## Background
A university research group trains learning controllers for prosthetic arms. It needs a right-handed dexterous robotic hand with a camera, carried by its laboratory arm, that grasps everyday objects and reports joint angles, fingertip contact and pictures. The group builds 20 hands a year in its own 3D-printing workshop. There is no money for moulds or dies, and one technician assembles each hand with hand tools.

## Goals
- Four fingers that close separately and settle round shapes not known beforehand, and a thumb that can meet the index finger.
- A free finger closes within 0.5 s.
- The hand holds a 0.5 kg bottle against the palm, and 0.1 kg on any fingertip or the thumb tip. Grasps last from a few seconds to a minute.
- It grips a column with 4.2 N. The same force may push any one finger or thumb pad open, at any bend.
- Every joint angle is measured or can be worked out. Each tip reports contact from 0.5 N.
- The camera sees the object before and during a grasp.
- Worn drive parts can be replaced with hand tools.

## Constraints
- At most 450 g with camera, 300 mm overall height and 110 mm palm width.
- The arm ends in the group's own spigot: 56 mm across, 19 mm long, with flats 22 and 23.5 mm from its axis. Four radial M4 threads lie 7 mm from its end, 31 degrees either side of its wide axis.
- Power is a fused 5 V, 9 A bench supply with a stop switch. The controller has sixteen analogue inputs and a 24-core cable, 7 mm thick. All leads run up the back of the arm, where they are pulled and flexed.
- Use is indoors, dry, at 15 to 30 °C.
- Bought parts and material should cost no more than 450 euros a hand.

The designer's answer:

## What the grasps ask

A smooth 0.5 kg bottle weighs 4.9 N. At a friction of 0.25 it needs 4.9 / (2 x 0.25) = 9.8 N from the fingers, with the palm bearing the other side. The worst single load is 4.2 N on the pad of a straight finger. The pad's middle is 82 mm from the base axis, so the base joint sees 344 N mm.

## Six motors for fifteen joints

Each finger has three hinges, and the thumb has a swivel, a base and an end joint.

| Choice | Option | Result |
|---|---|---|
| Motors | one per joint | 15 x 18 g = 270 g of the 450 g; a 20 x 34 x 23 mm servo does not fit a 17 mm finger |
| | one for all fingers | no separate pinch |
| | **one per finger, two in the thumb** | 108 g, six to buy |
| Finger drive | rigid linkage | fixed joint ratios; stops when one link touches |
| | **one strap over three joints** | the other links go on closing |
| Camera | in the palm | covered by the held object |
| | **on the wrist** | looks along the palm |

The servo is the Dynamixel XL330-M288: 0.52 N m at stall, about 0.104 N m lasting, 618 degrees a second. Driver and encoder are inside, which saves boards and money.

## The strap and its spool

The strap is a toothless nylon cable tie, 2.5 x 1 mm. Its own head anchors it in the fingertip, and the head of a second tie locks it in the spool. It needs no crimping tool.

The spool's four screws sit on the horn's 12 mm circle. Their head recesses reach 8.1 mm from the centre, so the drum has a radius of 9 mm and the strap's middle runs at 9.5 mm. The three joints take 36.5 mm of strap, or 220 degrees: 220 / 618 = 0.36 s.

The pull is 0.104 / 0.0095 = 11 N lasting. A finger stops on something at every grasp, so I limit these servos to 0.3 N m, which gives 32 N. The lock holds about 40 N. Before it, 233 degrees of drum and mouth at a friction of 0.25 cut 32 N to 11 N.

With the finger straight, the strap's arm is 6.7 mm at the base. A pad then gives (11 x 6.7 - 11) / 82 = 0.76 N lasting and 2.5 N at the limit; the 11 N mm taken off is the opening spring. The arms grow as the finger bends.

Each lip that the strap bends over is one arc. On the first link, R6 limits the surface strain to 0.5 / 6.5 = 7.7%; on the middle link, R5 allows 9%, and in the fingertip R3 allows 14% if the strap follows it fully. That is beyond nylon's elastic range, and the finger has no depth for more. The strap is a wear part, but its life isn't known: a finger must be cycled to find it before release, and a thinner strap fitted if it is short.

## Joints that open, stop and report

A torsion spring of 0.6 mm wire opens each strap-driven joint. Its 11 N mm at straight exceeds the 6 N mm that a 15 g finger's weight asks at 40 mm. Two heels on the farther link then land on the nearer one. Under 4.2 N they carry about 90 N, 4 mm from the pivot, on some 19 mm²: 5 MPa, about a tenth of PLA's strength. The lugs round the pivot carry the same 90 N, and are to be load-tested.

The 4 mm pivot is pressed into the farther link and turns in the nearer. Its flat drives a potentiometer, so the reading has no lost motion at the key.

Thirteen hinges and five contact sensors would need eighteen inputs. I leave out the base joints of three fingers: the servo's angle gives the strap wound in, and the two measured joints account for their share. The index keeps its base sensor for pinching. Ten potentiometers and five force sensors use fifteen inputs.

## Packing a palm under 110 mm

Three finger servos stand on their tails across the palm's depth. Each takes 20 x 23 mm of palm instead of 34 x 23. The middle finger's servo lies in the neck, because the thumb's swivel servo takes the thumb side. The price is a palm about 48 mm deep.

The shells part in the plane of the finger base axes, so every finger is laid in from the front. Knuckles are screwed down from inside, and no screw goes through the palm's back.

## The thumb

One servo swivels the thumb and another bends its base. A fifth strap, held about 6.4 mm behind the base axis when the thumb is straight, curls the tip as the base bends, which saves a motor. With the tip just off its stop, 4.2 N on its pad asks the base servo for 4.2 x 61.5 mm plus about 19 N x 6.4 mm of strap pull, or 0.38 N m. Bent some 15 degrees it asks about 0.41, as the strap's arm grows: under the 0.52 of stall, for seconds only.

## Wrist, leads and camera

A 72 mm sleeve takes the arm's spigot below and the hand's spigot, of the same section, above. The unequal flats allow one position only.

Servos run in three chains of two, each behind a 3 A fuse, since their plugs carry 3 A. The greatest draw is 4 x 0.85 + 2 x 1.5 = 6.4 A. Each digit has one flat ribbon behind its pivots, with a free bow at every joint. A cover on the sleeve's back clamps supply and controller leads, so pulling should not reach their plugs.

The lens stands 47 mm in front of the wrist axis, its rim about 15 mm clear of the palm's front.

## Pieces and processes

At 20 a year, and without moulds, nearly everything is printed. PLA is stiff and cheap, and the room, at 30 °C or less, stays far below its softening point near 60 °C. Whether it bears the servos' heat in long grasps is to be tested.

| Pieces | Material | Process | What it asks of the shape |
|---|---|---|---|
| Palm shells, wrist, camera housing | PLA | filament printing | mating faces on the bed or on top, where the shape allows it |
| Links, knuckles, thumb pieces | PLA | filament printing | pull along the layers where the load needs it; pivot bores drilled, D holes broached |
| Pivots, spring arbors | acetal | turned; pivot flat milled | one chucking |
| Springs | music wire | coiled, stress-relieved, oiled | straight legs |
| Skin patches | self-adhesive silicone rubber sheet, 1 mm | cut with a knife round a template | edges clear of joints, straps and screw recesses |
| Wrist board | FR4 | two-layer board | all sockets underneath |
| Servos, sensors, ties, camera boards, lens, screws | – | bought | pockets to their sizes |

## Assembly and strap changes

1. Solder each digit's sensors to its ribbon, build the fingers on their knuckles, and stick on their skin patches.
2. Screw the fingers into the back shell, then fit the servos with their spools on, and the retainer.
3. Thread the finger straps into their spools and pull them tight with the fingers straight.
4. Fit the thumb, close the palm with five screws, stick on its skin, then add flange, board, sleeve, camera and cord cover.

For a new finger strap, the technician removes the palm cover, retainer, servo with its spool, and fingertip pad. The middle finger also needs the sleeve, wrist board and flange off, because its servo stands in the flange and is screwed to it. For the thumb's strap only the thumb pad comes off; the tie's head pulls out of its saddle at the back.

## Check against the brief

| Target | Verdict |
|---|---|
| Separate, adapting fingers; thumb meets index | fingers met: each has its own servo, and one strap over three joints. That the thumb's pad meets the index finger's isn't shown: their positions are to be worked out over the joints' ranges; pinch to be tested |
| Close in 0.5 s | not shown: 0.36 s is without load, which leaves 0.14 s for springs, strap friction and start-up; to be timed |
| 0.5 kg bottle for a minute | missed if smooth, unless the skin grips well enough: four straight fingers give 3 N lasting, and on bare PLA the 9.8 N would take the whole current limit, for seconds. So links, finger pads and palm have patches of 1 mm silicone rubber sheet, which stand proud of the PLA where the bottle bears; with 3 N their friction must reach 4.9 / (2 x 3) = 0.82, to be tested |
| 0.1 kg on a tip for a minute | missed: a slightly bent finger asks 0.13 N m, and the outstretched thumb's swivel 0.10 plus its own weight, against 0.104 lasting |
| 4.2 N column grip | met for seconds, at the current limit: four straight fingers give 4 x 2.5 = 10 N. Their 3 N lasting is too little for a full minute, so what bent fingers give with their longer arms is to be worked out, and is to be tested |
| 4.2 N on one pad at any bend | missed for fingers near straight: they yield back to their stops, which carry it at 5 MPa. From about 45 degrees the strap should hold, and the thumb should for seconds; both to be tested |
| Joint angles | to be tested: strap stretch affects three base angles |
| Contact from 0.5 N | missed at the pad's root, beside and below its hinge; elsewhere to be tested, with a sensor range from 0.2 N. The pad must float on two sensors, the second at its root, and keep its hinge pin only as a loose catch: a 0.5 N touch midway gives each 0.25 N. Wired in parallel they share one input; room for the second, and touches at the pad's sides, which can tip it onto its edge, are to be worked out |
| Camera view | to be tested |
| Strap change with hand tools | met, but slow |
| 450 g | to be weighed: about 404 g by estimate, 4 g of it for 37 cm² of skin |
| 300 mm height, 110 mm palm | met: 269 mm and about 98 mm |
| Arm, supply, inputs | met: spigot fits 19 mm deep with 0.2 mm a side, 6.4 of 9 A, fifteen of sixteen inputs. The cable needs 22 of its 24 cores: 15 signals, 2 for the sensors' supply, 1 for servo data and 4 for the camera's USB. Whether it carries the pictures cleanly, and the clamp's hold on pulled and flexed leads, is to be tested |
| 450 euros | not costed; six servos, printed PLA and cable ties serve it, but the parts list must be priced before release |

The weak spots are the servos' lasting torque and the strap's life. Larger servos would cure the first, but not within this palm and mass. So I ask the buyer: may 0.1 kg stay on a tip for seconds only, and may a finger bent less than about 45 degrees give way to its stops under 4.2 N, or may palm and mass grow?

The model below still has hinged pads. I won't release it until it has the second sensors, the strap's life is known, the parts list is priced, and the buyer has answered.

design.py (build123d, millimetres) builds the pieces and their assembly, and ends with product, the parts list, where each made piece names the folder of its shop programs. Its other words: bodies: what moves as one, the first standing still; joins: how the copies of a body hold; joints: a tree, each at 0 in the pose drawn; flexible: thin and springy; stops: copies that meet at the end of a range; couples: gears, screws, belts and cables; springs: their two ends; cables: drawn only; order: each copy with the way it comes from, and how far; show: about six seconds of the product at work; stands: false if it is held, hung or bolted down; mounted: what a wall, door or bench holds; part_of: the larger machine; yearly: how many are made in a year; spec: the ratings, loads, sizes and flows of such a product; drives: what moves each axis; tools: tool points with their payload. Part 1 of 4:

FILE: design.py
import functools
import math

from build123d import *


# ---- Fasteners: thread diameter: (head recess, clearance hole, pilot hole)
TAPPER, NECK_TAPPER, PILOT_RUN_OUT = 2, 2.9, 0.8
SCREW_HOLES = {TAPPER: (4.4, 2.3, 1.6), NECK_TAPPER: (6.2, 3.3, 2.3)}
PILOT = SCREW_HOLES[TAPPER][2]
SHORT, MEDIUM, LONG, LONGER, COVER_SCREW = 5, 6.5, 8, 9.5, 12  # lengths
INSERT = (4, 3, 4)  # M3 heat-set insert: outside, thread, length
PLAY, LEAD_IN, FAR = 0.2, 0.4, 60  # FAR: a cut of this length goes right through
PEG_D, PEG_L = 2, 1.2
WIDE_HOLE, PEG_SLOT = 2.6, 1  # ISO 273 coarse, where pegs locate a piece

# ---- Servo: Dynamixel XL330-M288, output along z, tail toward -x
SERVO_NOSE, SERVO_TAIL, SERVO_W, SERVO_H, SERVO_R = 9.5, 24.5, 20, 23, 2.5
CASE_SEAMS, SEAM = (-3.2, 8), 0.25  # its case is in three parts
TAIL_HOLE, NOSE_HOLE, CASE_HOLE_Y = -22.5, 7.5, 8  # the XL330's 16 x 30 pattern
HORN_D, HORN_T, HORN_PCD, HORN_HUB, HUB_L = 16, 3, 12, 7, 2.5  # the XL330's horn and idler
HORN_FACE = SERVO_H / 2 + HORN_T
ARM_GRIP, SPOOL_GRIP = 2.2, 1.7  # the horn takes 3 mm of screw at most
SUNK_SCREW, SUNK_HEAD = 4.5, 4  # the spools' countersunk screws
PLUG_X, PLUG_Y, PLUG_Z, PLUG, PLUG_PITCH = -8.5, 8, -3.7, (9.5, 3.8, 7), 2.5  # JST EHR-3
PIN_D, PIN_L = 0.8, 4
STALL, LASTING, FREE_SPEED = 0.52, 0.104, 618  # N m, N m and degrees a second at 5 V
GRIP_LIMIT = 0.3  # N m: the four finger servos work in current-based position control, with their Current Limit set to 0.85 A

# ---- Digit joint: axis along x, the farther link toward +z, the palm side toward -y
PIVOT_D, PIVOT_FLAT, BORE = 4, 1.5, 4.1  # 4 mm shaft, flat at 3.5, for an SV01 potentiometer; the bores are drilled
PIVOT_HEAD, PIVOT_HEAD_T, PIVOT_SEAT = 5.6, 0.9, -6.5  # the head lies in the far cheek
PIVOT_START, PIVOT_END = -6.6, 9.2  # 0.4 of end play: the screw is drawn tight on the pivot and turns with it, so the joint cannot undo it
KEY_D, KEY_FLAT = 3.98, 1.49  # in the lugs, broached tight, so that the pivot follows its link without play
PIVOT_LEAD, PIVOT_THREAD, PIVOT_TAP, TAP_DRILL, TAP_RUN_OUT = 0.3, 2, 6, 1.6, 1.5  # M2
SLOT, LUG, FORK, LUG_R = 2.6, 4.6, 4.9, 4.3  # half widths between the lugs, over them and in the fork; the lugs' radius
FLOOR = 1.1  # of the windows
STOP, COIL_ROOM = 4.5, 4.1  # the shoulder that stops a joint at straight, and the spring's room
HOUSING_X, HOUSING_Y, HOUSING_TOP, HOUSING_FOOT, POT_FLOOR = 9, 6.5, 8.9, 9, 6.8
HOUSING_NOSE, HOUSING_ROUND, HOUSING_EDGE = [(-1, HOUSING_TOP), (-4.3, 6.8), (-HOUSING_Y, 3)], 6, 0.6
POT_W, POT_T, POT_SHOULDER, POT_NOSE, POT_TIP, ROTOR_D = 11, 2.1, 2.5, 6.5, 1.8, 5.6  # Murata SV01
POT_WIRES, TERMINAL_Y, TERMINAL_W, TERMINAL_T, WIRE_SLOT, POT_PLAY = -6.5, 2.5, 1.2, 0.4, 1.1, 0.15
WIPER_WAY, WIPER_GROOVE = [(3.7, -3), (3.7, 3.4), (0, 7.1)], (0.9, 0.7)  # y, z; width, depth: under the potentiometer, to the wiper's terminal at its nose
BRANCH_X, BRANCH_FLOOR, BRANCH_W = (0.8, 3), 2.8, 1.7  # the groove that leads a potentiometer's three wires off the ribbon
WASHER_D, WASHER_T = 6.7, 0.5
SHOULDER_GAP = 0.3
# The opening spring is music wire of 2380 MPa. It gives 11 N mm with the joint straight, and 24 N mm at 90 degrees, where it bears 1190 MPa
WIRE, COIL_R, COILS, COIL_PITCH, PRELOAD = 0.6, 3.5, 7, 0.63, 75
LEG, LEG_SLANT, LEG_SEAT, LEG_FLOOR, LEDGE_T = 7, 8, 8, 2, (0.5, 1.8)  # each leg slants in under a ledge, of this thickness at edge and root
LEG_X = (COILS + LEG_SLANT / 180) * COIL_PITCH / 2
ARBOR_D, ARBOR_L = 5.6, 5  # a loose sleeve on the pivot, a tenth under the wound coil's inside
SPLIT, LUG_BACK = 3.8, 8.3  # y and z from which a link's back is a cover; the lugs stay whole with the front
STRAP_W, STRAP_T = 2.5, 1  # a 2.5 mm cable tie without teeth, of the kind that locks by a steel barb
STRAP_WAY, STRAP_ROOM = 1.7, 0.7  # half width of its slots, and the room behind it
# A strap is anchored by its own head and locked by the head of a second tie. As on a closed tie, its own head stands out from its outer face, and the lock's
# barb, in the thick side, bites its inner face. The outer face is toward the back of a finger and the pad of the thumb; each pocket takes its head that way only
TIE_HEAD, HEAD_Y, LOCK_Y = (4.4, 3.8, 3.8), 1.4, 0.9  # both heads, and how far their middles lie off the strap's
TIE_PLAY, TIE_PRESS = 0.15, 0.02  # a side, round a head that is shut in or pressed in
RIBBON_T, RIBBON_WAY, RIBBON_FLOOR, CLAMP_R = 0.5, 1.6, 3.4, 1.5  # a digit's sensor ribbon, the half width and floor of its channel, and the edges of the bars that squeeze it 0.1
RIBBON_Y = (RIBBON_FLOOR + SPLIT) / 2
BOW = 9.5  # between two clamps the ribbon stands free in a bow behind the joint, which gives the 6.4 mm that the joint draws

# ---- Fingers. Rows are (z, x0, x1, y0, y1, fullness)
FINGER_Y = -5
FINGERS = {"index": (29.4, 172.3, 9.5), "middle": (7.3, 179.5, 0), "ring": (-17.5, 168.5, -6), "little": (-41.5, 151, -16)}  # knuckle x, z, splay
SENSED = ("index",)
FIRST_L, MIDDLE_L = 34, 22
FIRST_ROWS = [(-5, -8.3, 8.3, -7.8, 7.6, 2.7), (10, -8.3, 8.3, -7.9, 7.6, 2.7), (24, -8, 8, -7.6, 7.4, 2.7), (44, -7.4, 7.4, -7.2, 7.2, 2.7)]
MIDDLE_ROWS = [(-5, -7.5, 7.5, -7.2, 7.2, 2.7), (11, -7.4, 7.4, -7.2, 7.2, 2.7), (32, -7.3, 7.3, -7, 7, 2.7)]
END_ROWS = [(-5, -7.2, 7.2, -6.8, 7, 2.6), (8, -7.1, 7.1, -6.8, 7, 2.5), (14, -7, 7, -7.2, 6.6, 2.4), (21, -6.8, 6.8, -7.7, 5.6, 2.3), (26, -6.4, 6.4, -7, 4.6, 2.3),
            (29.5, -5.6, 5.6, -5.4, 3.6, 2.2), (31.8, -4, 4, -3.5, 2.5, 2.1), (32.9, -2, 2, -1.7, 1.3, 2), (33.2, -0.6, 0.6, -0.7, 0.4, 2)]
EAR_TOP, FINGER_CHEEK = 8, 6.9
CHEEK_LAND = 5.6  # a link's thin cheek ends in a land instead of an edge
FIRST_BRIDGE, MIDDLE_BRIDGE = (9.7, FIRST_L - 11.3), (6, MIDDLE_L - 7.3)
BRIDGE_ARCH, BRIDGE_BEVEL = 0.8, 0.7  # a bridge's far edge stands so much higher in the middle, and is bevelled
# The strap's way behind each bridge: its y there, and the lips that it comes in and goes out over, as (z of the centre, radius). Each lip is one arc through
# all that the strap turns there in a fist. Its arms are 6.7, 4.3 and 4.3 with the finger straight, and up to 13, 8 and 8 with it bent
FIRST_STRAP, MIDDLE_STRAP, END_STRAP = (-2.7, (17.2, 6), (17.5, 10)), (-3.2, (10.8, 5), (11, 5)), (-4.3, (9.5, 3))
BACK_SCREW_X, FIRST_CLAMP, MIDDLE_CLAMP, TIP_CLAMP = 4.1, (14, 23), (9.6, 14), 12  # z over which the backs clamp the ribbon, and from which it is glued in a tip
# A sensor housing blends into its link by a ramp: z, x, y of front and back, and the round where it starts, and the z where it ends
FIRST_RAMP, MIDDLE_RAMP = ((HOUSING_TOP, 8, -5.6, 4.4, 3), FIRST_L - HOUSING_FOOT), ((11.5, 6.6, -5.6, HOUSING_Y, 1.5), 13.5)
FIRST_ARCH = (3.2, 15, -6)  # over the base window: z, diameter, y
BACK_GRIP = 1.2
PAD_HINGE, PAD_LUGS, PAD_LUG_R, PAD_PIN = (-2.2, 4.3), (3.1, 4.7), 2, 10  # y from the seam and z from the root; x; the headless screw's length
FINGER_TIP = dict(rows=END_ROWS, cheek=FINGER_CHEEK, bridge=7.5, strap=END_STRAP, head=HEAD_Y, pad=13.5, seam=0, sensor=26)
FSR_D, FSR_T, FSR_TAIL, PUCK_D = 7.6, 0.3, (5.6, 12), 4  # Interlink FSR 400 Short, and what presses its middle
FSR_PITCH, FSR_TAB, FSR_WINDOW, HEEL_ROOM = 2.54, (0.9, 1.4, 3.6), 2.2, 0.9  # its tabs (width, crimp, length), bent back into a window that the wired sensor passes through
# A knuckle is a fork on a foot. It is screwed into the back shell from the inside, and the ears of the two shells close round it
KNUCKLE_X, KNUCKLE_BACK, KNUCKLE_FOOT, KNUCKLE_CHEEK = -PIVOT_SEAT, 7.5, 12.5, 4.8
KNUCKLE_SCREW_X, KNUCKLE_SCREW_Z, FOOT_FRONT = 4.4, -10.3, 2.4
KNUCKLE_WINDOW, KNUCKLE_FRONT = 7, -3
BUTTRESS_TOP = -1.8  # a plain knuckle's near cheek stops the closing finger, so the foot runs on under it and rises behind it to this z
EAR_ROWS = [(-14, -8.8, 8.8, -7.8, 7.8, 3.5), (0, -8.8, 8.8, -7.8, 7.8, 3.5), (4.5, -8.7, 8.7, -7.8, 7.8, 3.5), (7, -8.2, 8.2, -7.6, 7.6, 3.4), (8.5, -6.8, 6.8, -7, 7, 3.2)]
EAR_FRONT, EAR_BACK, EAR_ROUND = 6.5, 6.9, 5.5
POT_EAR, POT_EAR_ROUND = [(-7.2, 3), (-4.6, 7), (-1.5, HOUSING_TOP), (0, HOUSING_TOP)], 4  # the cover's half of the index knuckle's sensor housing
BAY_X, BAY_STEP, SCREW_ROOM, BAY_WALL = (-8.6, 10.8), -4.5, 2.5, 1.2  # a finger's room between two webs, and the z of the step beside its scallop
SCALLOP_R, SCALLOP_Z = 9.1, -1.4  # a scallop runs out of the bay's far side, and so leaves room for the link's ramp on the thumb's side
STRAP_GUIDE, POST_TOP = (-9.8, (-12, 6)), -10  # a post on the knuckle holds the strap out here, on a lip like those of the bridges
STRAP_CHUTE, CHUTE_X, CHUTE_R = [(-11.8, -8), (-10.5, -12), (-11, -16), (-11, -22)], 2.4, 6  # into the palm, open at the parting; a bent finger's strap runs on its round
KNUCKLE_CLAMP, SIDE_GROOVE = (-12.3, -9), (1, 1.2)  # z of the shell's rib that clamps the ribbon; depth and half width of the way for the index knuckle's own three wires
FLEX = {"base": 90, "middle": 90, "end": 80}

# ---- Spools, and the places of the finger servos as (shift along the axis, drop below the knuckle)
# The strap pulls 11 N lasting and 32 N at the grip limit (55 N at stall, should the limit not be set). It yields at about 130 N, and its lock holds 40 N, one leg
# of the tie's 80 N loop. Drum and mouth take two thirds of the pull off the lock: 11 N reach it at the limit, 20 N at stall
DRUM_R, FLANGE_R, SPOOL_IN, SPOOL_GROOVE, SPOOL_OUT = 9, 10.5, 1.8, 3, 2
TUNNEL_Y, TUNNEL_R, TUNNEL_EDGE, DEAD_WRAP = 0.2, 3.5, 1, 90  # the strap's tunnel, the rounds of its mouth, and the degrees of strap that stay on the drum
WOUND_R, SLIT = DRUM_R + STRAP_T / 2, STRAP_T / 2 + PLAY
MOUTH = math.degrees(math.asin((TUNNEL_Y + SLIT + TUNNEL_R) / (DRUM_R - TUNNEL_R)))  # from the tunnel to where its mouth runs into the drum
FIRST_WRAP = MOUTH + DEAD_WRAP
WINDING = {"index": -1, "middle": -1, "ring": -1, "little": 1}  # the little finger's servo faces the other way, so its spool is the others' mirror image
STRAP_Z = HORN_FACE + SPOOL_IN + SPOOL_GROOVE / 2
SERVO_FRONT, MIDDLE_WRAP = -14.1, 103  # the middle finger's strap meets its spool so many degrees further round
SERVO_PLACES = {"index": (1.2, 31.5), "middle": (1.5, 99.5), "ring": (3.5, 41), "little": (-2.3, 53)}
ACROSS = ("index", "ring", "little")  # their servos stand on their tails in the back shell
SEAT_WALL, SEAT_DEPTH, CRADLE = 1.8, 7.8, (-1, -6)  # and where the middle finger's seat ends along and across its servo
CEILING, TAIL_BOSS, TAIL_GRIP = ((-8, 2), 1, 3.5), ((4.8, 11.2), (54, 61)), 2.2  # that servo pulls against a block (x, y, thickness), and its tail is screwed to two bosses of the flange (y, z)
SEAT_WEBS = [((-27, -12), (111, 117)), ((-22, -2), (90, 97)), ((-50, -27), (115, 142)), ((-32, -10), (60, 92)), ((-5, 22), (152, 170))]  # x, z; they tie the seats to each other and to the wall
THRUST_Y, THRUST_RIBS, THRUST_BLOCK = -3, {"index": (-9, -5), "ring": (-7, -3.5)}, ((-27, -16), (111, 117))  # they take the straps' pull close to the spools
RETAINER_T, RETAINER_W, RETAINER_SINK, POST_D = 3, 7, 1.7, 5.4
GROOVE, GROOVE_X = (5, 1.8, (138, 150)), (FINGERS["middle"][0], -13.4)  # for the middle and ring fingers' straps: width, depth, z
RETAINER_SCREWS = [(-20, 145), (13, 156), (-2.5, 93)]
RETAINER_BARS = [[(-20, 145), (-24, 128), (-13, 104), (-2.5, 93), (-6, 85)], [(-20, 145), (11, 144), (13, 156)]]

# ---- Palm. Rows are (z, share of the knuckle arch, x0, x1, y0, y1, fullness in front, behind)
NECK_Z, NECK, PALM_WALL, PARTING = 68, (-27.3, 27.3, -19.5, 20.5), 2.2, FINGER_Y
PALM_ROWS = [(NECK_Z, 0, *NECK, 2.4, 2.6), (73, 0, -28.5, 29, -20, 21, 2.4, 2.6), (79, 0, -32, 31, -21, 21.5, 2.4, 2.7), (86, 0, -38.5, 36.5, -22, 22, 2.5, 2.9),
             (93, 0, -44, 41, -22.5, 23, 2.8, 3.2), (102, 0, -46, 44, -22.5, 23.4, 3.2, 3.9), (115, 0.05, -47, 46, -21.5, 23.4, 3.9, 4.9), (130, 0.25, -47.3, 46.2, -20.5, 23.4, 4.4, 5.4),
             (146, 0.5, -47.8, 45, -20.3, 23.4, 4.2, 5.2), (155, 0.66, -48.2, 43.5, -20.3, 22.6, 3.8, 4.5), (162, 0.8, -48.6, 39.6, -20, 19, 3.7, 4.1), (169.5, 0.93, -49.4, 38.5, -17.6, 12, 3.7, 4.4),
             (176, 1, -50.2, 37.8, -14.3, 5.2, 3.7, 4.2), (183, 1, -49.8, 36, -9, 0, 3, 3)]
CREST, ROOM_TOP = 181.5, 165.5
SECTIONS, FRONT_POINTS, BACK_POINTS, FRONT_SPREAD, SWELL_FADE = 34, 28, 20, 1.2, 0.7  # of the loft; swells fade over this share of the front's depth
ARCH = [(-52, -31), (-41.5, -28), (-29, -18.5), (-17.5, -11), (-5, -3.5), (7, 0), (19, -1.5), (29, -7), (50, -15)]  # x, drop of the knuckle line
# The palm's front swells and sinks smoothly, and its wall follows: x, z, radii, slope, height
SWELLS = [(-30, 106, 13, 20, 0, 1.7), (-24, 92, 13, 5, 0, 0.7),  # the heel and its foot
          (-32, 122, 14, 4.5, 0, 0.45), (-31, 109, 14, 4.5, 0, 0.45), (-28, 98, 14, 4, 0, 0.3),  # three faint rolls across it
          (-1, 103, 8, 13, 0, 1.8), (-10, 118, 8, 5.5, 40, -1.4),  # the thumb's rim and the hollow beside it
          (-1, 161.5, 19, 6.5, 4, 3), (19, 165.5, 9, 5.5, 25, 1.8), (41, 150, 8, 6, 0, -1.5)]  # the pad under the fingers, and the dip under the index mound
MOUND = (37, 161.5, 5.5, 5.5, 0, 3.8)  # the index mound is solid
# The webs between the fingers, from the little finger's side. Each has a section in either finger's bay, as (y0, y1, z0, z1, fullness); the last is an upright ear
WEBS = [((-12.4, 9, -9, 5.4, 2.3), (-12.6, 9, -14, 6.6, 2.3)), ((-14.2, 9, -14, 9, 2.6), (-12.6, 9, -18, 7.2, 2.4)), ((-12, 7.8, -18, 5.6, 5), (-11.6, 7.8, -13, 12.2, 5))]
WEB_ENDS = (5, -2.5)  # x of those sections
OPENING_TOP, OPENING_FOOT = 138, 85.8
OPENING_LAND = (0.6, 22, 3)  # the flared wall under the opening ends in a land instead of an edge: how far it is cut back, from which x, and how deep
FRONT_OPENING = [(42, OPENING_TOP), (30.5, 140.6), (16, 137.1), (5, 125.7), (0, 108.6), (5, 94), (11, 88.6), (19, OPENING_FOOT)]
BACK_OPENING = [(36, OPENING_TOP), (28, 136.8), (21, 132.5), (18.5, 118), (21, 101), (22.5, OPENING_FOOT)]
COVER_SCREWS = [(-28, -13.6, 154.4), (39.3, -11.3, 146.2), (-43.4, -12.4, 124), (-27, -9, 78.8), (26.5, -8, 77)]
RECESS_TIPS = (25, 180, 215, -25)  # at the palm's sides the recesses run out in a point, at these headings, and leave no feather edge
BOSS_D, PEG_BOSS_D, COVER_PEG_D, PEGGED = 6.2, 6.8, 3.6, (1, 2)  # two of the cover screws' bosses have pegs

# ---- Skin: patches of silicone rubber sheet on the palm side. They end short of joints, strap slots, screw recesses and the thumb's opening
RUBBER_T, RUBBER_R = 1, 2
FIRST_RUBBER, MIDDLE_RUBBER, PAD_RUBBER = (5, 11.8, 20.8), (4.4, 6.6, 13), (4.5, 15.5, 27.5)  # half width, z
PALM_RUBBER = [(-30, 89), (-6, 89), (-6, 114), (0, 130), (12, 144), (26, 146), (26, 157), (14, 164), (-3, 164), (-10, 155), (-22, 155), (-22, 148), (-38, 136), (-38, 100)]  # x, z

# ---- Thumb. Its frame has z along it, -y toward its pad, and the origin on the base axis
SWIVEL = (27, -2, 108.3)
HEADING, RISE, ROLL, THUMB_LIFT, THUMB_REACH = -34, 15, -45, 2.3, 44
SWIVEL_RANGE, THUMB_FLEX, THUMB_END_FLEX = (-50, 40), 65, 74
BRACKET_T, BRACKET_END, BRACKET_LIP, BRACKET_ROUNDS = 2, 14.5, 0.6, (0.9, 2)
BRACKET_BACK_T, GUSSET_X, GUSSET = 3.9, (7.5, 10.5), 7
BRACKET_SCREWS, BRACKET_RIB = [(0.5, 126.5), (13.5, 126), (15.5, 90)], (11.5, 14.5)
BRACKET_LUGS = [((-3, 17.5), (117, 129.8)), ((2.5, 19), (92, 100)), ((12.7, 19), (86.5, 100))]  # x, z
COWL_ROWS = [(-44, -25, 25, -21, 23, 2), (-33, -25.5, 24, -20.3, 21.5, 2), (-26, -23.5, 22.7, -18.8, 18.8, 2), (-21, -21.2, 20.9, -16.2, 16.3, 2), (-16.5, -19, 19, -13.4, 13.8, 2)]
COLLAR_SEAM, COWL_BACK, COWL_ROOM, COWL_CROWN = -26, 10.3, 13.4, (15.3, 22.5)
ARM_T, UPPER_ARM, LOWER_ARM = 3.5, (-7.5, 7.5), (-5, 7.5)  # y; the lower arm clears the swivel servo's lead
COLLAR_SCREWS, COLLAR_PEGS = [(15.2, 0, -18.3), (-8.6, 13.2, -21)], [(-16, 1), (8, -13.5)]
THUMB_SERVO_GRIP, THUMB_STRAP_X = 3, -2.4
# The saddle on the base servo's nose anchors the strap, and holds it 7 mm from the base axis
SADDLE_Y, SADDLE_Z, SADDLE_R, SADDLE_WALL, ANCHOR_Y = (0.5, 12), (5, 13.3), 2.5, 1.2, 11.4
SADDLE_LIP = (4.5, 4)  # y of its centre, radius
CHANNEL_D, CHANNEL_L, CHANNEL_ENDS, CHANNEL_MOUTH = 7, 25, ((4.6, 12, -23), (8.3, 12, -13.5)), (14.6, 5, -6.5)  # from the collar into the palm
COWL_WAY_X, COWL_WAY_Y, COWL_WAY_Z, COWL_SLIT, SLIT_FLOOR = (1, 8.5), 13.4, -21, (3.6, 5.6), 16.5  # the leads are laid in through the slit, plugs and all
CHEEK_R, CHEEK_T, CHEEK_ROUND, YOKE_IN, THUMB_SEAM = 9.2, 3.9, 0.8, 14, 22
PLATE_X, PLATE_Y, PLATE_Z, PLATE_R, YOKE_R = 16.6, (7.5, 12), 17.5, 2, 2.5  # the yoke's back plate runs on flush from the cheeks, to this corner
YOKE_SIDE = [(CHEEK_R, 1), (PLATE_Y[1], PLATE_Z), (PLATE_Y[1], FAR), (-12.2, FAR), (-CHEEK_R, 1)]
YOKE_STRAP_WAY, NECK_STRAP_WAY, WINDOW_STRAP_WAY, NECK_STRAP_X = (-1.5, 4.6), (-3.6, -5.6), -6.8, (-3.8, 1.4)  # y at the yoke, the seam and the window; x
THUMB_GUIDE, NECK_LAND = (-5.5, (25, 4)), 0.8  # the strap's y on the window's lip, and that lip; the fork's edge stands back from it
YOKE_RIBBON_X, YOKE_RIBBON_Y, THUMB_CLAMP, THUMB_BRANCH_W = (-1.8, 3.6), 8.5, -11, 1.2  # the ribbon's slit, open to the back, and the z behind the end pivot up to which it is glued in
FORK_ROWS = [(-10, -22, 22, -9.6, 10, 10), (3, -22, 22, -9.6, 10, 10), (10.5, -20.5, 20.5, -9.6, 10.6, 9), (14, -17.8, 18.8, -9.2, 10.9, 6), (16.5, -14.4, 16, -8.6, 10.9, 3.8),
             (19, -11.2, 12.2, -8.1, 10.7, 2.7), (THUMB_SEAM, -9.9, 10.5, -8, 10.7, 2.2)]
THUMB_JOINT, THUMB_CHEEK, THUMB_WINDOW, THUMB_STRAP = (0, 1.2, 35), 8.9, 9.7, (-6.3, (10, 3))
THUMB_KNUCKLE_ROWS = [FORK_ROWS[-1], (33, -10.2, 10.3, -8.3, 10.8, 2.3), (45, -10.2, 10.2, -8.3, 10.6, 2.3)]
THUMB_ROWS = [(-5, -10, 10, -9.2, 9, 2.2), (9, -10, 10, -9.4, 9.2, 2.2), (16, -9.5, 9.5, -7.6, 9.8, 2.1), (24, -8.8, 8.8, -4.7, 10.8, 2.1), (30, -7.6, 7.6, -2, 10.2, 2.1),
              (34, -6, 6, 0.3, 9.2, 2.1), (36.2, -3.4, 3.4, 2.8, 8, 2), (37, -0.8, 0.8, 5, 6.4, 2)]
THUMB_TIP = dict(rows=THUMB_ROWS, cheek=THUMB_CHEEK, bridge=7.5, strap=THUMB_STRAP, head=LOCK_Y, pad=14, seam=4.6, sensor=26.5)
NAIL_Z, NAIL_Y = 24, 8.8
THUMB_NECK_SCREW, THUMB_NECK_GRIP = (6.8, 4.2), 4

# ---- Wrist
SLEEVE_D, SLEEVE_Z, SLEEVE_WALL, SLEEVE_FLAT = 72, (12, 62), 3, 32
FLANGE_ROWS = [(SLEEVE_Z[1], -30.6, 30.6, -25, 25, 2.6), (63.3, -31.4, 31.4, -25.8, 25.8, 2.6), (NECK_Z, *NECK, 2.5)]
SPIGOT_R, SPIGOT_WALL, SPIGOT_FOOT, FLANGE_DECK = 28, 2.4, 50.5, 65
SPIGOT_FLATS = (-22, 23.5)  # y; they differ, so that hand and arm each go in one way only
POCKET_TAPER = (60, 6.5)  # from this z the flange's pocket follows its cone, to this inset at the deck
ARM_SEAT, SEAT_LEDGE, CABLE_WINDOW = 31, (2.5, 1), (15, (32, 48))  # the arm's spigot stops on ledges (width, land); the supply and control leads leave at the back
INSERT_BOSS, DECK_WINDOWS = ((23.4, 26.8), 3.8), [((-24.3, 11), (-10.5, 8.5)), ((-3, 9.5), (0, 18.5)), ((0, 20), (-13, -4.5))]  # x, y
RADIALS, UPPER_HOLE, LOWER_HOLE, RADIAL_SEAT, RIB_W = (-31, 31, 149, 211), (55, 7, 3.4), (24, 8, 4.5), 31, 12  # headings; z, recess, hole
NECK_SCREWS, NECK_BOSS_D, NECK_BOSS_H = [(-10, 15.5), (14, 13), (20.5, 1)], 7, 9
BOARD_Z, BOARD_T, BOARD_R, BOARD_FLATS, BOARD_HOLE = 47, 1.6, 27.5, (-21.5, 23), 2.2
BOARD_SCREW_R, BOARD_SCREWS, BOARD_NOTCHES, NOTCH_Y = 24.3, (-43, 43, 137, 223), (-21.5, 20), 6  # headings; the leads pass the board in a notch at each side (x)

# All sockets are under the board, where a finger reaches them with the board screwed on
BUS_SOCKETS = {"thumb": (9.5, -12), "middle": (9.5, -5), "index": (9.5, 2)}  # JST EH
SENSOR_SOCKETS = {name: (-14, 5.5 * k) for k, name in enumerate(("thumb", "little", "ring", "middle", "index"), -2)}  # Molex PicoBlade
CAMERA_SOCKET = (-2.7, -17.5)  # PicoBlade
# Plugs on the board: pins, pitch, nose (width, thickness, length), the nose's shift from the pins, how far the back stands from the board
BUS_PLUG, SENSOR_PLUG, CAMERA_PLUG = (3, PLUG_PITCH, (8.5, 2.3, 6.3), 0.3, 8.6), (6, 1.25, (7.7, 1.7, 2.8), 0.45, 5.1), (4, 1.25, (5.2, 1.7, 2.8), 0.45, 5.1)
PLUG_HEAD = 1.5
CONTROLLER_SOCKET, CONTROLLER_PLUG = (-2.2, -2), (12, 2, (24.3, 3.2, 5.7), 0, 8)  # JST PHD, two rows
INLET, INLET_Y, INLET_PITCH, INLET_PIN, INLET_HOLE = (8.2, 9.8), (14, 23), 5, 2, 1.9  # the XT30 socket: the middle of its tails, y of its back and mouth, its pins, and the board's holes
XT30, XT30_WALL, XT30_NOSE, XT30_GRIP, SOLDER_CUP = (10.2, 5.2), 0.7, 5.5, 7, (2.2, 3.5)  # its section and wall; the lengths of the plug inside and outside it

# Both leads turn down the arm under a cover on the sleeve's back, which clamps them on a saddle, so that no pull or flexing reaches a plug
CORD_Y, CORD_X, CORD_D, CORE_D, SUPPLY_D = 42, -6, 7, 0.9, 2.5  # their plane; the controller's cable, 24 x 0.08 mm2; the supply's two silicone wires, 1 mm2
SUPPLY_X = [INLET[0] + s * INLET_PITCH / 2 for s in (-1, 1)]
HOOD_X, HOOD_BACK, HOOD_TOP, HOOD_WALL, HOOD_ROUNDS = 20.5, 50, 51, 2, (10, 4)
CLAMP_TOP, CLAMP_RIBS, RIB_LAND, PINCH, BELL = 27, (17.5, 22.5), 1.5, 0.85, (0.6, 2.5)  # two ribs pinch each lead to this share of its diameter, and its mouth flares
CLAMP_SCREW, CLAMP_GRIP, CLAMP_PEG_Z = (15.5, 18.5), 3, 24.5  # x, z

# ---- Camera. Its origin is at the foot of its back
CAMERA_Y, CASE, CASE_R, CASE_WALL, CASE_BACK, LID_T = -35, (45, 24, 72), 7.5, 1.5, 2, 1.6
LID_SCREW_X, LID_SCREW_Z, LID_GAP, LID_SLIT = 16.5, (7, 65), 0.25, (12.5, 0.8)
LID_POST, LID_GRIP, LID_POST_D, CASE_BOSS_D = -10, 3, 5, 7
VENT, VENT_Z, VENT_CELL, VENT_RIB, VENT_CELL_Z = 20, 22, 6, 0.9, 24.3
LENS_Y, LENS_Z, LENS_D, LENS_HEAD, LENS_HOLE = -12, (64, 79.5, 83.5), 12, 14.5, 17.5  # M12 x 0.5 board lens
HOLDER_D, HOLDER_H, HOLDER_FLOOR, LOCK_RING = 14.4, 13, 4, (16, LENS_D, 2)
CARD_SLOT, TOP_NOTCH = ((-5.5, -2.3), (26.5, 39.7)), ((-19, -16.5), (-13, -3), 0.9)
CAMERA_BOARD, CAMERA_HOLES, CAMERA_BOARD_Z, CAMERA_BOARD_Y, CAMERA_POST_D = 38, 34, 31, -5.6, 4.4
PROCESSOR, PROCESSOR_AT, HEAT_SINK, FINS = (13, 1.2), (2.5, 22.5), (14, 14, 10), (5, 2.6, 1.7)  # side, height; x, z; size; gaps, pitch, gap
CHIPS = [(-11, 27), (-11, 21), (-9, 15), (13, 36), (-10, 37)]  # behind the vent
RIBBON_SOCKET, RIBBON_Z, LEAD_SOCKET, CARD_SOCKET = (7, 2), 47, (3.4, 4, 1.7), (6, 1.8)
SENSOR_BOARD, SENSOR_Z, SENSOR_RAIL, SENSOR_STOP, SENSOR_PLAY = (30, 18, 1.2), 56, 1.7, 8, 0.15  # it slides into two rails, and the lid holds it there
MOUNT_W, MOUNT_TOP, DOVETAIL, FOOT_T, CAMERA_LEAD_Z = 25, 55, (14, 16.5, 3), 3, 43.4
FOOT_L, FOOT_Z, FOOT_SCREW, CASE_SCREW_Z = 11, (14, 14 + FOOT_T), (9.5, 8), (19, 51)  # the foot and its screws lie above the sleeve's rim
LEAD_WINDOW, LEAD_GROOVE = (4, (CAMERA_LEAD_Z - 2.5, CAMERA_LEAD_Z + 2.5)), (2, -25.4)  # half width and z; half width and floor

UP, DOWN = (Align.CENTER, Align.CENTER, Align.MIN), (Align.CENTER, Align.CENTER, Align.MAX)
CUT, KEEP = Mode.SUBTRACT, Mode.INTERSECT


# ---------------------------------------------------------------- Places

def facing(at, way):
    """A place whose z axis points the given way."""
    return Plane(at, z_dir=way).location


def finger_at(name):
    x, z, splay = FINGERS[name]
    return Pos(x, FINGER_Y, z) * Rot(0, splay, 0)


def servo_at(name):
    """The middle finger's servo stands in the neck; the others lie across the palm's depth."""
    (shift, drop), way = SERVO_PLACES[name], -WINDING[name]
    y, nose = (0, (0, 0, 1)) if name == "middle" else (SERVO_FRONT + SERVO_NOSE, (0, -1, 0))
    return finger_at(name) * Plane((shift - way * STRAP_Z, y - FINGER_Y, -drop), nose, (way, 0, 0)).location


def spool_at(name):
    turn = FIRST_WRAP + (MIDDLE_WRAP if name == "middle" else 0)
    return servo_at(name) * Pos(0, 0, HORN_FACE) * Rot(0, 0, -WINDING[name] * turn)


def spool_lock(way):
    """The lock's place in a spool; its thick side lies away from the round that the strap leaves over."""
    return Plane((-TIE_HEAD[2] / 2, way * (TUNNEL_Y - LOCK_Y), STRAP_Z - HORN_FACE), (0, 0, way), (1, 0, 0)).location


def spool_screws(way):
    return horn_holes(SPOOL_GRIP, way * MOUTH)


def leg_end(side, along=LEG):
    """A point of a spring's leg, so far from the coil: 1 in the farther link, -1 in the nearer."""
    y, z, _ = Vector(COIL_R, along).rotate(Axis.Z, LEG_SLANT)
    return side * LEG_X, y, side * z


def ledge_y(z):
    """The face that a spring's leg bears on, so far from the pivot."""
    slant = math.radians(LEG_SLANT)
    return (COIL_R + WIRE / 2) / math.cos(slant) - z * math.tan(slant)


def horn_holes(z=0, turn=45):
    return [Rot(0, 0, turn + 90 * k) * Pos(HORN_PCD / 2, 0, z) for k in range(4)]


def arm_screws(turn):
    """Four into the horn and four into the idler."""
    return [side * hole for side in (Pos(), Rot(180, 0, 0)) for hole in horn_holes(HORN_FACE + ARM_GRIP, turn)]


def plug_at(side):
    return Pos(PLUG_X, side * PLUG_Y, PLUG_Z)


def back_screws(clamp):
    return [facing((s * BACK_SCREW_X, SPLIT + BACK_GRIP, sum(clamp) / 2), (0, 1, 0)) for s in (-1, 1)]


def pad_hinge(tip):
    return Pos(0, tip["seam"] + PAD_HINGE[0], tip["pad"] + PAD_HINGE[1])


ALONG_AXIS, ARBOR_ON_AXIS = Plane.YZ.location, Rot(0, -90, 0)  # an arbor's chamfer faces the side that the pivot comes from
SWIVEL_AT = Pos(SWIVEL)
CARRIER_AT = SWIVEL_AT * Rot(0, 0, HEADING)
THUMB_ON_CARRIER = Pos(0, 0, THUMB_LIFT) * Rot(0, 90 - RISE, 0) * Rot(0, 0, ROLL) * Pos(0, 0, THUMB_REACH)
THUMB_AT = CARRIER_AT * THUMB_ON_CARRIER
THUMB_SERVO = Plane((0, 0, 0), (0, 0, 1), (-1, 0, 0)).location
THUMB_END_AT = THUMB_AT * Pos(THUMB_JOINT)
CHANNEL_START = (THUMB_ON_CARRIER * Pos(CHANNEL_ENDS[0])).position
CHANNEL = facing(CHANNEL_START, Vector(CHANNEL_ENDS[1]) - CHANNEL_START)
CHANNEL_AT = CARRIER_AT * CHANNEL
CAMERA_AT = Pos(0, CAMERA_Y, 0)
RETAINER_SEAT = SERVO_FRONT - RETAINER_T + RETAINER_SINK
BRACKET_BACK = SWIVEL[1] + SERVO_W / 2 + PLAY + BRACKET_BACK_T

knuckle_screws = [facing((s * KNUCKLE_SCREW_X, FOOT_FRONT, KNUCKLE_SCREW_Z), (0, -1, 0)) for s in (-1, 1)]
tail_screws = [servo_at("middle") * facing((TAIL_HOLE, s * CASE_HOLE_Y, -SERVO_H / 2 - TAIL_GRIP), (0, 0, -1)) for s in (-1, 1)]
pad_pin = facing((PAD_LUGS[1] - PAD_PIN, 0, 0), (-1, 0, 0))
cover_screws = [facing(at, (0, -1, 0)) for at in COVER_SCREWS]
cover_pegs = [facing((x, PARTING, z), (0, -1, 0)) for x, _, z in (COVER_SCREWS[k] for k in PEGGED)]
retainer_screws = [facing((x, RETAINER_SEAT, z), (0, -1, 0)) for x, z in RETAINER_SCREWS]
bracket_screws = [facing((x, BRACKET_BACK - BRACKET_BACK_T, z), (0, -1, 0)) for x, z in BRACKET_SCREWS]
swivel_screws = [SWIVEL_AT * facing((TAIL_HOLE, s * CASE_HOLE_Y, w * (SERVO_H / 2 + BRACKET_T)), (0, 0, w)) for w in (1, -1) for s in (-1, 1)]
collar_screws = [Pos(at) for at in COLLAR_SCREWS]
thumb_servo_screws = [THUMB_SERVO * Pos(TAIL_HOLE, s * CASE_HOLE_Y, SERVO_H / 2 + THUMB_SERVO_GRIP) for s in (-1, 1)]
thumb_anchor = Plane((THUMB_STRAP_X, ANCHOR_Y, SERVO_NOSE + STRAP_T / 2 - HEAD_Y), (1, 0, 0), (0, 1, 0)).location
saddle_screws = [facing((s * (SERVO_H / 2 + SADDLE_WALL), CASE_HOLE_Y, NOSE_HOLE), (s, 0, 0)) for s in (-1, 1)]
thumb_neck_screws = [facing((s * THUMB_NECK_SCREW[0], THUMB_JOINT[1] - s * THUMB_NECK_SCREW[1], THUMB_SEAM - THUMB_NECK_GRIP), (0, 0, -1)) for s in (-1, 1)]
thumb_neck_pegs = [Pos(s * THUMB_NECK_SCREW[0], THUMB_JOINT[1] + s * THUMB_NECK_SCREW[1], THUMB_SEAM) for s in (-1, 1)]
collar_pegs = [Pos(x, y, COLLAR_SEAM) for x, y in COLLAR_PEGS]
neck_screws = [facing((x, y, FLANGE_DECK), (0, 0, -1)) for x, y in NECK_SCREWS]
radials = [Rot(0, 0, a) * Rot(0, 90, 0) for a in RADIALS]
board_screws = [Rot(0, 0, a) * facing((BOARD_SCREW_R, 0, BOARD_Z), (0, 0, -1)) for a in BOARD_SCREWS]
clamp_screws = [facing((s * CLAMP_SCREW[0], CORD_Y + CLAMP_GRIP, CLAMP_SCREW[1]), (0, 1, 0)) for s in (-1, 1)]
clamp_pegs = [facing((s * CLAMP_SCREW[0], CORD_Y, CLAMP_PEG_Z), (0, 1, 0)) for s in (-1, 1)]
lid_screws = [facing((s * LID_SCREW_X, LID_POST + LID_GRIP, z), (0, 1, 0)) for z in LID_SCREW_Z for s in (-1, 1)]
camera_board_screws = [facing((s * CAMERA_HOLES / 2, CAMERA_BOARD_Y - BOARD_T, CAMERA_BOARD_Z + t * CAMERA_HOLES / 2), (0, -1, 0)) for s in (-1, 1) for t in (-1, 1)]
case_screws = [facing((0, -CASE_BACK, z), (0, -1, 0)) for z in CASE_SCREW_Z]
foot_screws = [facing((s * FOOT_SCREW[0], FOOT_SCREW[1], FOOT_Z[0]), (0, 0, -1)) for s in (-1, 1)]


# ---------------------------------------------------------------- Features

def block(x, y, z, mode=Mode.ADD):
    """A box between two limits on each axis; one number stands for that much to each side."""
    limits = [sorted(v) if isinstance(v, tuple) else (-v, v) for v in (x, y, z)]
    with Locations(tuple(low for low, _ in limits)):
        Box(*(high - low for low, high in limits), align=Align.MIN, mode=mode)


def rod(start, end, d, mode=Mode.ADD):
    way = Vector(end) - Vector(start)
    with Locations(facing(start, way)):
        Cylinder(d / 2, way.length, align=UP, mode=mode)


def profile(plane, corners, rounds=()):
    """A polygon on a plane; rounds are (corner number, radius)."""
    with BuildSketch(plane) as sketch:
        Polygon(*corners, align=None)
        for k, r in rounds:
            fillet(sketch.vertices().sort_by_distance((*corners[k], 0))[0], r)
    return sketch.sketch


def across(corners, x0, x1, mode=Mode.ADD, rounds=()):
    """A side profile of (y, z) corners, from x0 to x1."""
    extrude(profile(Plane.YZ.offset(x0), corners, rounds), x1 - x0, dir=(1, 0, 0), mode=mode)


def groove(plane, corners, width, depth):
    """A round-ended groove along a line of corners on a plane."""
    with BuildSketch(plane) as sketch:
        for a, b in zip(corners, corners[1:]):
            SlotCenterPoint(((a[0] + b[0]) / 2, (a[1] + b[1]) / 2), b, width)
    extrude(sketch.sketch, depth, mode=CUT)


def screw_holes(places, grip, length, d=TAPPER, sink=FAR, wide=False):
    """Head recess, clearance hole and pilot hole for tapping screws whose heads bear at these places."""
    recess, clear, pilot = SCREW_HOLES[d]
    with Locations(*places):
        if sink:
            Cylinder(recess / 2, sink, align=UP, mode=CUT)
        if grip:
            Cylinder((WIDE_HOLE if wide else clear) / 2, grip, align=DOWN, mode=CUT)
        if length:
            Cylinder(pilot / 2, length + PILOT_RUN_OUT, align=DOWN, mode=CUT)


def lead_in(places, d):
    """Chamfers the mouths of bores; z points out of each."""
    with Locations(*places):
        Cone(d / 2, d / 2 + LEAD_IN, LEAD_IN, align=DOWN, mode=CUT)


def flare(place, x, y):
    """Chamfers the mouth of a pocket; z points out of it."""
    with BuildSketch(Plane(place)) as mouth:
        Rectangle(x + 2 * LEAD_IN, y + 2 * LEAD_IN)
    extrude(mouth.sketch, -LEAD_IN, taper=45, mode=CUT)


def pegs(places, d=PEG_D, length=PEG_L):
    with Locations(*places):
        Cylinder(d / 2, length - LEAD_IN, align=UP)
    with Locations(*(at * Pos(0, 0, length) for at in places)):
        Cone(d / 2, d / 2 - LEAD_IN, LEAD_IN, align=DOWN)


def peg_holes(places, d=PEG_D, length=PEG_L):
    """The first peg has a round hole, and a second one a slot that points at the first."""
    first, *others = places
    wide = d + 1.5 * PLAY
    with Locations(first):
        Cylinder(wide / 2, length + PLAY, align=UP, mode=CUT)
    for at in others:
        with BuildSketch(Plane(at.position, at.position - first.position, Plane(at).z_dir)) as slot:
            SlotOverall(wide + PEG_SLOT, wide)
        extrude(slot.sketch, length + PLAY, mode=CUT)


def between(rows, share):
    """The row at a share of the way through the rows, on curves that never overshoot them."""
    steps = [math.dist(a[:1] + a[-5:-1], b[:1] + b[-5:-1]) for a, b in zip(rows, rows[1:])]
    return blend(rows, steps, share * sum(steps))


def blend(rows, steps, s):
    rates = [[(v - u) / h for u, v in zip(a, b)] for a, b, h in zip(rows, rows[1:], steps)]
    slopes = [rates[0], *([2 * p * q / (p + q) if p * q > 0 else 0 for p, q in zip(a, b)] for a, b in zip(rates, rates[1:])), rates[-1]]
    k = 0
    while k < len(steps) - 1 and s > steps[k]:
        s, k = s - steps[k], k + 1
    t, h = s / steps[k], steps[k]
    return [(1 + 2 * t) * (1 - t) ** 2 * a + t * (1 - t) ** 2 * h * p + t * t * (3 - 2 * t) * b + t * t * (t - 1) * h * q for a, b, p, q in zip(rows[k], rows[k + 1], slopes[k], slopes[k + 1])]


def full(angle, n):
    """A point of the unit outline of fullness n: 2 is a circle, 5 nearly a square."""
    c, s = math.cos(angle), math.sin(angle)
    r = (abs(c) ** n + abs(s) ** n) ** (-1 / n)
    return r * c, r * s

def oval(z, x0, x1, y0, y1, n):
    spots = [full(math.pi / 2 + k * math.pi / 10, n) for k in range(20)]
    points = [((x0 + x1 + u * (x1 - x0)) / 2, (y0 + y1 + v * (y1 - y0)) / 2, z) for u, v in spots]
    return Wire([Edge.make_spline(points, periodic=True, parameters=list(range(21)))])


def skin(rows):
    """A smooth solid along z through the rows."""
    count = 2 * len(rows)
    return Solid.make_loft([oval(*between(rows, k / count)) for k in range(count + 1)])


# ---------------------------------------------------------------- Digit joints

def pot_outline(gap):
    w, nose = POT_W / 2 + gap, POT_NOSE + gap
    return [(-w, -w), (w, -w), (w, POT_SHOULDER), (POT_TIP, nose), (-POT_TIP, nose), (-w, POT_SHOULDER)]


def cut_leg_seat(at, side):
    """The ribbon's channel is deepened for a leg of the spring, which lies under a ledge beside it: 1 in the farther link, -1 in the nearer."""
    (_, y, z), reach = at, side * LEG_SEAT
    block(RIBBON_WAY, (y + LEG_FLOOR, FAR), (z, z + reach), CUT)
    seat = [(LEG_FLOOR, 0), (ledge_y(0), 0), (ledge_y(LEG_SEAT), reach), (LEG_FLOOR, reach)]
    across([(y + u, z + v) for u, v in seat], *sorted((0, side * SLOT)), CUT)


def cut_lugs(cheek, bridge, front, other_cheek=HOUSING_TOP):
    """The near end of a link: two lugs with the pivot's key, whose heels stop the joint at straight, and the window between them.
    It is open to the back: the spring's leg swings free there until the pivot is in, and is then pressed down a ramp and snaps under its ledge."""
    block(FAR, FAR, (-FAR, -STOP), CUT)
    block((-FAR, -LUG), FAR, (-FAR, cheek + SHOULDER_GAP), CUT)
    block((LUG, FAR), FAR, (-FAR, other_cheek + SHOULDER_GAP), CUT)
    across([(front, bridge), (-LUG_R, 0), (-LUG_R, -LUG_R), (0.5, -LUG_R), (FLOOR, -STOP), (FLOOR, -FAR), (-FAR, -FAR), (-FAR, bridge)], -LUG, LUG, CUT, [(2, LUG_R - 0.1)])
    across([(-FAR, bridge), (FLOOR, bridge), (FLOOR, COIL_ROOM), (FAR, COIL_ROOM), (FAR, -FAR), (-FAR, -FAR)], -SLOT, SLOT, CUT)
    with BuildSketch(Plane.YZ) as key:
        Circle(KEY_D / 2)
        with Locations((0, KEY_FLAT)):
            Rectangle(PIVOT_D, 1, align=(Align.CENTER, Align.MIN), mode=CUT)
    extrude(key.sketch, LUG, both=True, mode=CUT)
    lead_in([facing((-LUG, 0, 0), (-1, 0, 0))], PIVOT_D)
    for s in (-1, 1):
        extrude(profile(Plane.XZ, [(s * (LUG - LEAD_IN), -STOP), (s * LUG, -STOP + 2 * LEAD_IN), (s * LUG, -STOP)]), FAR, both=True, mode=CUT)
    cut_leg_seat((0, 0, 0), 1)
    edge, root = (ledge_y(0) + thick for thick in LEDGE_T)
    along = Vector(0, ledge_y(LUG_BACK) - ledge_y(0), LUG_BACK)
    extrude(profile(Plane.XY, [(0, edge), (RIBBON_WAY, edge), (SLOT, root), (SLOT, FAR), (0, FAR)]), along.length, dir=along, mode=CUT)


def round_cheek(at, r, window, side):
    _, y, z = at
    edge = [(y - r, z - window), (y - r, z + r), (FAR, z + r), (FAR, z + FAR), (-FAR, z + FAR), (-FAR, z - window)]
    across(edge, *sorted((side * FORK, side * FAR)), CUT, [(1, r - 0.1)])


def cut_fork(at, cheek, window):
    """The far end of a link: the gap for the next link's lugs, the far cheek's top, the pivot's bores and the seat of the spring's leg."""
    with Locations(at):
        block(FORK, FAR, (-STOP, FAR), CUT)
        block(FORK, (-FAR, FLOOR), (-window, 0), CUT)
        block(SLOT - SHOULDER_GAP, (FLOOR, LEG_FLOOR), (-STOP, -COIL_ROOM))
        rod((-FAR, 0, 0), (FAR, 0, 0), BORE, CUT)
        rod((-FAR, 0, 0), (PIVOT_SEAT, 0, 0), PIVOT_HEAD + 0.5, CUT)
        lead_in([facing((x, 0, 0), (-1, 0, 0)) for x in (PIVOT_SEAT, FORK)], BORE - PLAY)
    cut_leg_seat(at, -1)
    round_cheek(at, cheek, window, -1)


def housing(z, foot):
    """The cheek that holds the potentiometer."""
    corners = [(-HOUSING_Y, foot), (HOUSING_Y, foot), (HOUSING_Y, z + HOUSING_TOP), *((u, z + v) for u, v in HOUSING_NOSE)]
    with BuildPart() as part:
        across(corners, FORK, HOUSING_X, rounds=[(k, HOUSING_ROUND) for k in (3, 4, 5)])
        fillet(part.faces().sort_by(Axis.X)[-1].edges().filter_by(lambda e: e.center().Y < HOUSING_Y - 1 and e.center().Z > foot + 1), HOUSING_EDGE)
    add(part.part)


def ramp_section(z, x, front, back, r):
    return profile(Plane.XY.offset(z), [(FORK, front), (x, front), (x, back), (FORK, back)], [(1, r)])


def cut_pot_pocket(at, wires_y):
    """The potentiometer's pocket, with room for its terminals and a groove for the wiper's wire, which comes in at the foot at wires_y."""
    _, y, z = at
    across([(y + u, z + v) for u, v in pot_outline(POT_PLAY)], POT_FLOOR, FAR, CUT)
    with Locations(at):
        block((POT_FLOOR, FAR), (-TERMINAL_Y - TERMINAL_W, SPLIT), (POT_WIRES - WIRE_SLOT, 0), CUT)
        block((POT_FLOOR, FAR), WIRE_SLOT, (0, POT_NOSE + TERMINAL_W), CUT)
    groove(Plane.YZ.offset(POT_FLOOR - WIPER_GROOVE[1]), [(y + u, z + v) for u, v in [(wires_y, POT_WIRES), *WIPER_WAY]], *WIPER_GROOVE)


def cut_branch(at, start, width, top):
    """The groove from the ribbon's clamp to the foot of the potentiometer's pocket; it is open to the back."""
    _, y, z = at
    corners = [(BRANCH_X[0], z + start), (BRANCH_X[1], z + POT_WIRES), (POT_FLOOR + WIRE_SLOT / 2, z + POT_WIRES)]
    groove(Plane.XZ.offset(-y - top), corners, width, top - BRANCH_FLOOR)


def cut_strap_way(y, near, far=None):
    """The strap's slot behind a bridge, over its lips; in a last link there is one lip, and the slot ends at the head's pocket."""
    face, back, low = y - STRAP_T / 2, y + STRAP_T / 2 + STRAP_ROOM, near[0] - near[1]
    high = sum(far) if far else near[0] + 1
    mouth = [(-FAR, high), (-FAR, high + 1), (back, high + 1)] if far else [(back, high)]
    corners = [(-FAR, low - 2), (-FAR, low), (face, low), (face, high), *mouth, (back, low - 2)]
    across(corners, -STRAP_WAY, STRAP_WAY, CUT, [(2, near[1]), *([(3, far[1])] if far else [])])


def arch_bridge(z):
    with BuildSketch(Plane.XZ.offset(-FLOOR)) as sketch:
        with BuildLine():
            ThreePointArc((-FORK, z - BRIDGE_ARCH), (0, z - 0.05), (FORK, z - BRIDGE_ARCH))
            Polyline((FORK, z - BRIDGE_ARCH), (FORK, z + 1), (-FORK, z + 1), (-FORK, z - BRIDGE_ARCH))
        make_face()
    extrude(sketch.sketch, FAR, dir=(0, -1, 0), mode=CUT)


@functools.cache
def link(first, plain):
    """The first or the middle link of a finger, before it is parted. On a plain knuckle it reaches further down, and its window is arched."""
    rows, length, bridge, strap, cheek, clamp, (ramp, ramp_top) = (
        (FIRST_ROWS, FIRST_L, FIRST_BRIDGE, FIRST_STRAP, EAR_TOP, FIRST_CLAMP, FIRST_RAMP) if first
        else (MIDDLE_ROWS, MIDDLE_L, MIDDLE_BRIDGE, MIDDLE_STRAP, FINGER_CHEEK, MIDDLE_CLAMP, MIDDLE_RAMP))
    foot = length - HOUSING_FOOT
    with BuildPart() as part:
        add(skin(rows))
        block((FORK, FAR), FAR, (foot + 1, FAR), CUT)
        with BuildPart():
            housing(length, ramp_top)
            loft([ramp_section(*ramp), ramp_section(ramp_top, HOUSING_X, -HOUSING_Y, HOUSING_Y, HOUSING_EDGE)], ruled=True)
        cut_lugs(cheek, bridge[0], rows[1][3] - 0.3, KNUCKLE_CHEEK if plain else HOUSING_TOP)
        cut_fork((0, 0, length), FINGER_CHEEK, length - bridge[1])
        arch_bridge(bridge[1])
        chamfer(part.edges().sort_by_distance((0, rows[1][3], bridge[1]))[0], BRIDGE_BEVEL)
        cut_pot_pocket((0, 0, length), (BRANCH_FLOOR + SPLIT) / 2)
        cut_strap_way(*strap)
        bar = [(FAR, clamp[0]), (SPLIT, clamp[0]), (SPLIT, clamp[1]), (FAR, clamp[1])]
        across([*bar, (FAR, length), (RIBBON_FLOOR, length), (RIBBON_FLOOR, 0), (FAR, 0)], -RIBBON_WAY, RIBBON_WAY, CUT, [(1, CLAMP_R), (2, CLAMP_R)])
        cut_branch((0, 0, length), clamp[1] - CLAMP_R - length, BRANCH_W, SPLIT)
        if plain:
            z, d, y = FIRST_ARCH
            rod((0, y, z), (0, -FAR, z), d, CUT)
        if not first:
            block((-FAR, 0), (-FAR, -CHEEK_LAND), (bridge[1], FAR), CUT)
        block((-FAR, 0), (CHEEK_LAND, FAR), (length - STOP, FAR), CUT)
        screw_holes(back_screws(clamp), BACK_GRIP, MEDIUM)
    return part.part


def link_part(first, back, plain=False):
    """The back goes on last, and clamps the ribbon; lugs and cheeks stay whole with the front."""
    end = (FIRST_L if first else MIDDLE_L) - STOP
    peg = [facing((-BACK_SCREW_X, SPLIT, end - PEG_D - PLAY), (0, 1, 0))]
    with BuildPart() as part:
        add(link(first, plain))
        if back:
            block(FAR, (SPLIT, FAR), (LUG_BACK + PLAY / 2, end), KEEP)
            peg_holes(peg)
        else:
            if plain:
                block((-FAR, LUG + PLAY), (SPLIT, FAR), (LUG_BACK, end + PLAY), CUT)
            block(FAR, (SPLIT, FAR), (HOUSING_TOP + PLAY if plain else LUG_BACK, end + PLAY), CUT)
            pegs(peg)
    return part.part


def make_first_link():
    return link_part(first=True, back=False, plain=True)


def make_index_link():
    return link_part(first=True, back=False)


def make_first_back():
    return link_part(first=True, back=True)


def make_middle_link():
    return link_part(first=False, back=False)


def make_middle_back():
    return link_part(first=False, back=True)


def tie_head_at(tip):
    return Pos(0, tip["strap"][0] + tip["head"], tip["pad"] - TIE_HEAD[2] - 0.1)


def sensor_at(tip):
    return Pos(0, tip["seam"], tip["sensor"])


def pad_lugs(tip, gap, mode):
    _, y, z = pad_hinge(tip).position
    r, root = PAD_LUG_R + gap, tip["seam"] + FSR_T
    for s in (-1, 1):
        across([(y - r, z - r), (y - r, z + r), (root, z + r), (root, z - r)], *sorted((s * (PAD_LUGS[0] - gap), s * (PAD_LUGS[1] + gap))), mode, [(0, r - 0.1), (1, r - 0.1)])


def end_link(tip):
    """The last link of a digit. The pad is hinged on its two lugs, and lies on the force sensor."""
    seam, pad = tip["seam"], tip["pad"]
    with BuildPart() as part:
        add(skin(tip["rows"]))
        cut_lugs(tip["cheek"], tip["bridge"], tip["rows"][1][3] - 0.3)
        block(FAR, (-FAR, seam + FSR_T), (pad, FAR), CUT)
        pad_lugs(tip, 0, Mode.ADD)
        with Locations(pad_hinge(tip)):
            rod((-FAR, 0, 0), (FAR, 0, 0), SCREW_HOLES[TAPPER][1], CUT)
        with Locations(tie_head_at(tip)):
            block(TIE_HEAD[0] / 2 + TIE_PLAY, TIE_HEAD[1] / 2 + TIE_PLAY, (0, TIE_HEAD[2] + 1), CUT)
        cut_strap_way(*tip["strap"])
        block(RIBBON_WAY, (RIBBON_FLOOR, FAR), (0, pad), CUT)
        block(FSR_D / 2 + PLAY, FAR, (pad, pad + FSR_WINDOW), CUT)
    return part.part


def tip_pad(tip):
    """It swings free until its puck presses the middle of the sensor; its heel stops it the other way."""
    seam = tip["seam"]
    with BuildPart() as part:
        add(skin(tip["rows"]))
        block(FAR, (-FAR, seam), (tip["pad"] + PLAY, FAR), KEEP)
        with BuildSketch(Plane.XZ.offset(-seam)), Locations((0, tip["sensor"])):
            Circle(FSR_D / 2 + PLAY)
            Rectangle(2 * (PAD_LUGS[0] - PLAY), FAR, align=(Align.CENTER, Align.MAX))
            Circle(PUCK_D / 2, mode=CUT)
        extrude(amount=FSR_T, mode=CUT)
        block(PAD_LUGS[0] - PLAY, (seam - HEEL_ROOM, seam), (0, tip["pad"] + FSR_WINDOW + PLAY), CUT)
        pad_lugs(tip, PLAY, CUT)
        with Locations(pad_hinge(tip)):
            rod((-PAD_LUGS[0], 0, 0), (PAD_LUGS[0], 0, 0), PILOT, CUT)
            rod((-FAR, 0, 0), (-PAD_LUGS[1], 0, 0), SCREW_HOLES[TAPPER][1], CUT)
    return part.part


def make_end_link():
    return end_link(FINGER_TIP)


def make_finger_pad():
    return tip_pad(FINGER_TIP)


def cheek(x0, x1, gap=0):
    """A knuckle's round-topped cheek, or its pocket."""
    r, low = KNUCKLE_CHEEK + gap, -KNUCKLE_WINDOW
    across([(-r, low), (r, low), (r, r), (-r, r)], x0, x1, rounds=[(2, r - 0.1), (3, r - 0.1)])


def pot_plate(gap):
    """The outline of the plate under the index knuckle's potentiometer."""
    return [(y, z if z > 0 else POT_WIRES - WIRE_SLOT - gap) for y, z in pot_outline(gap)]
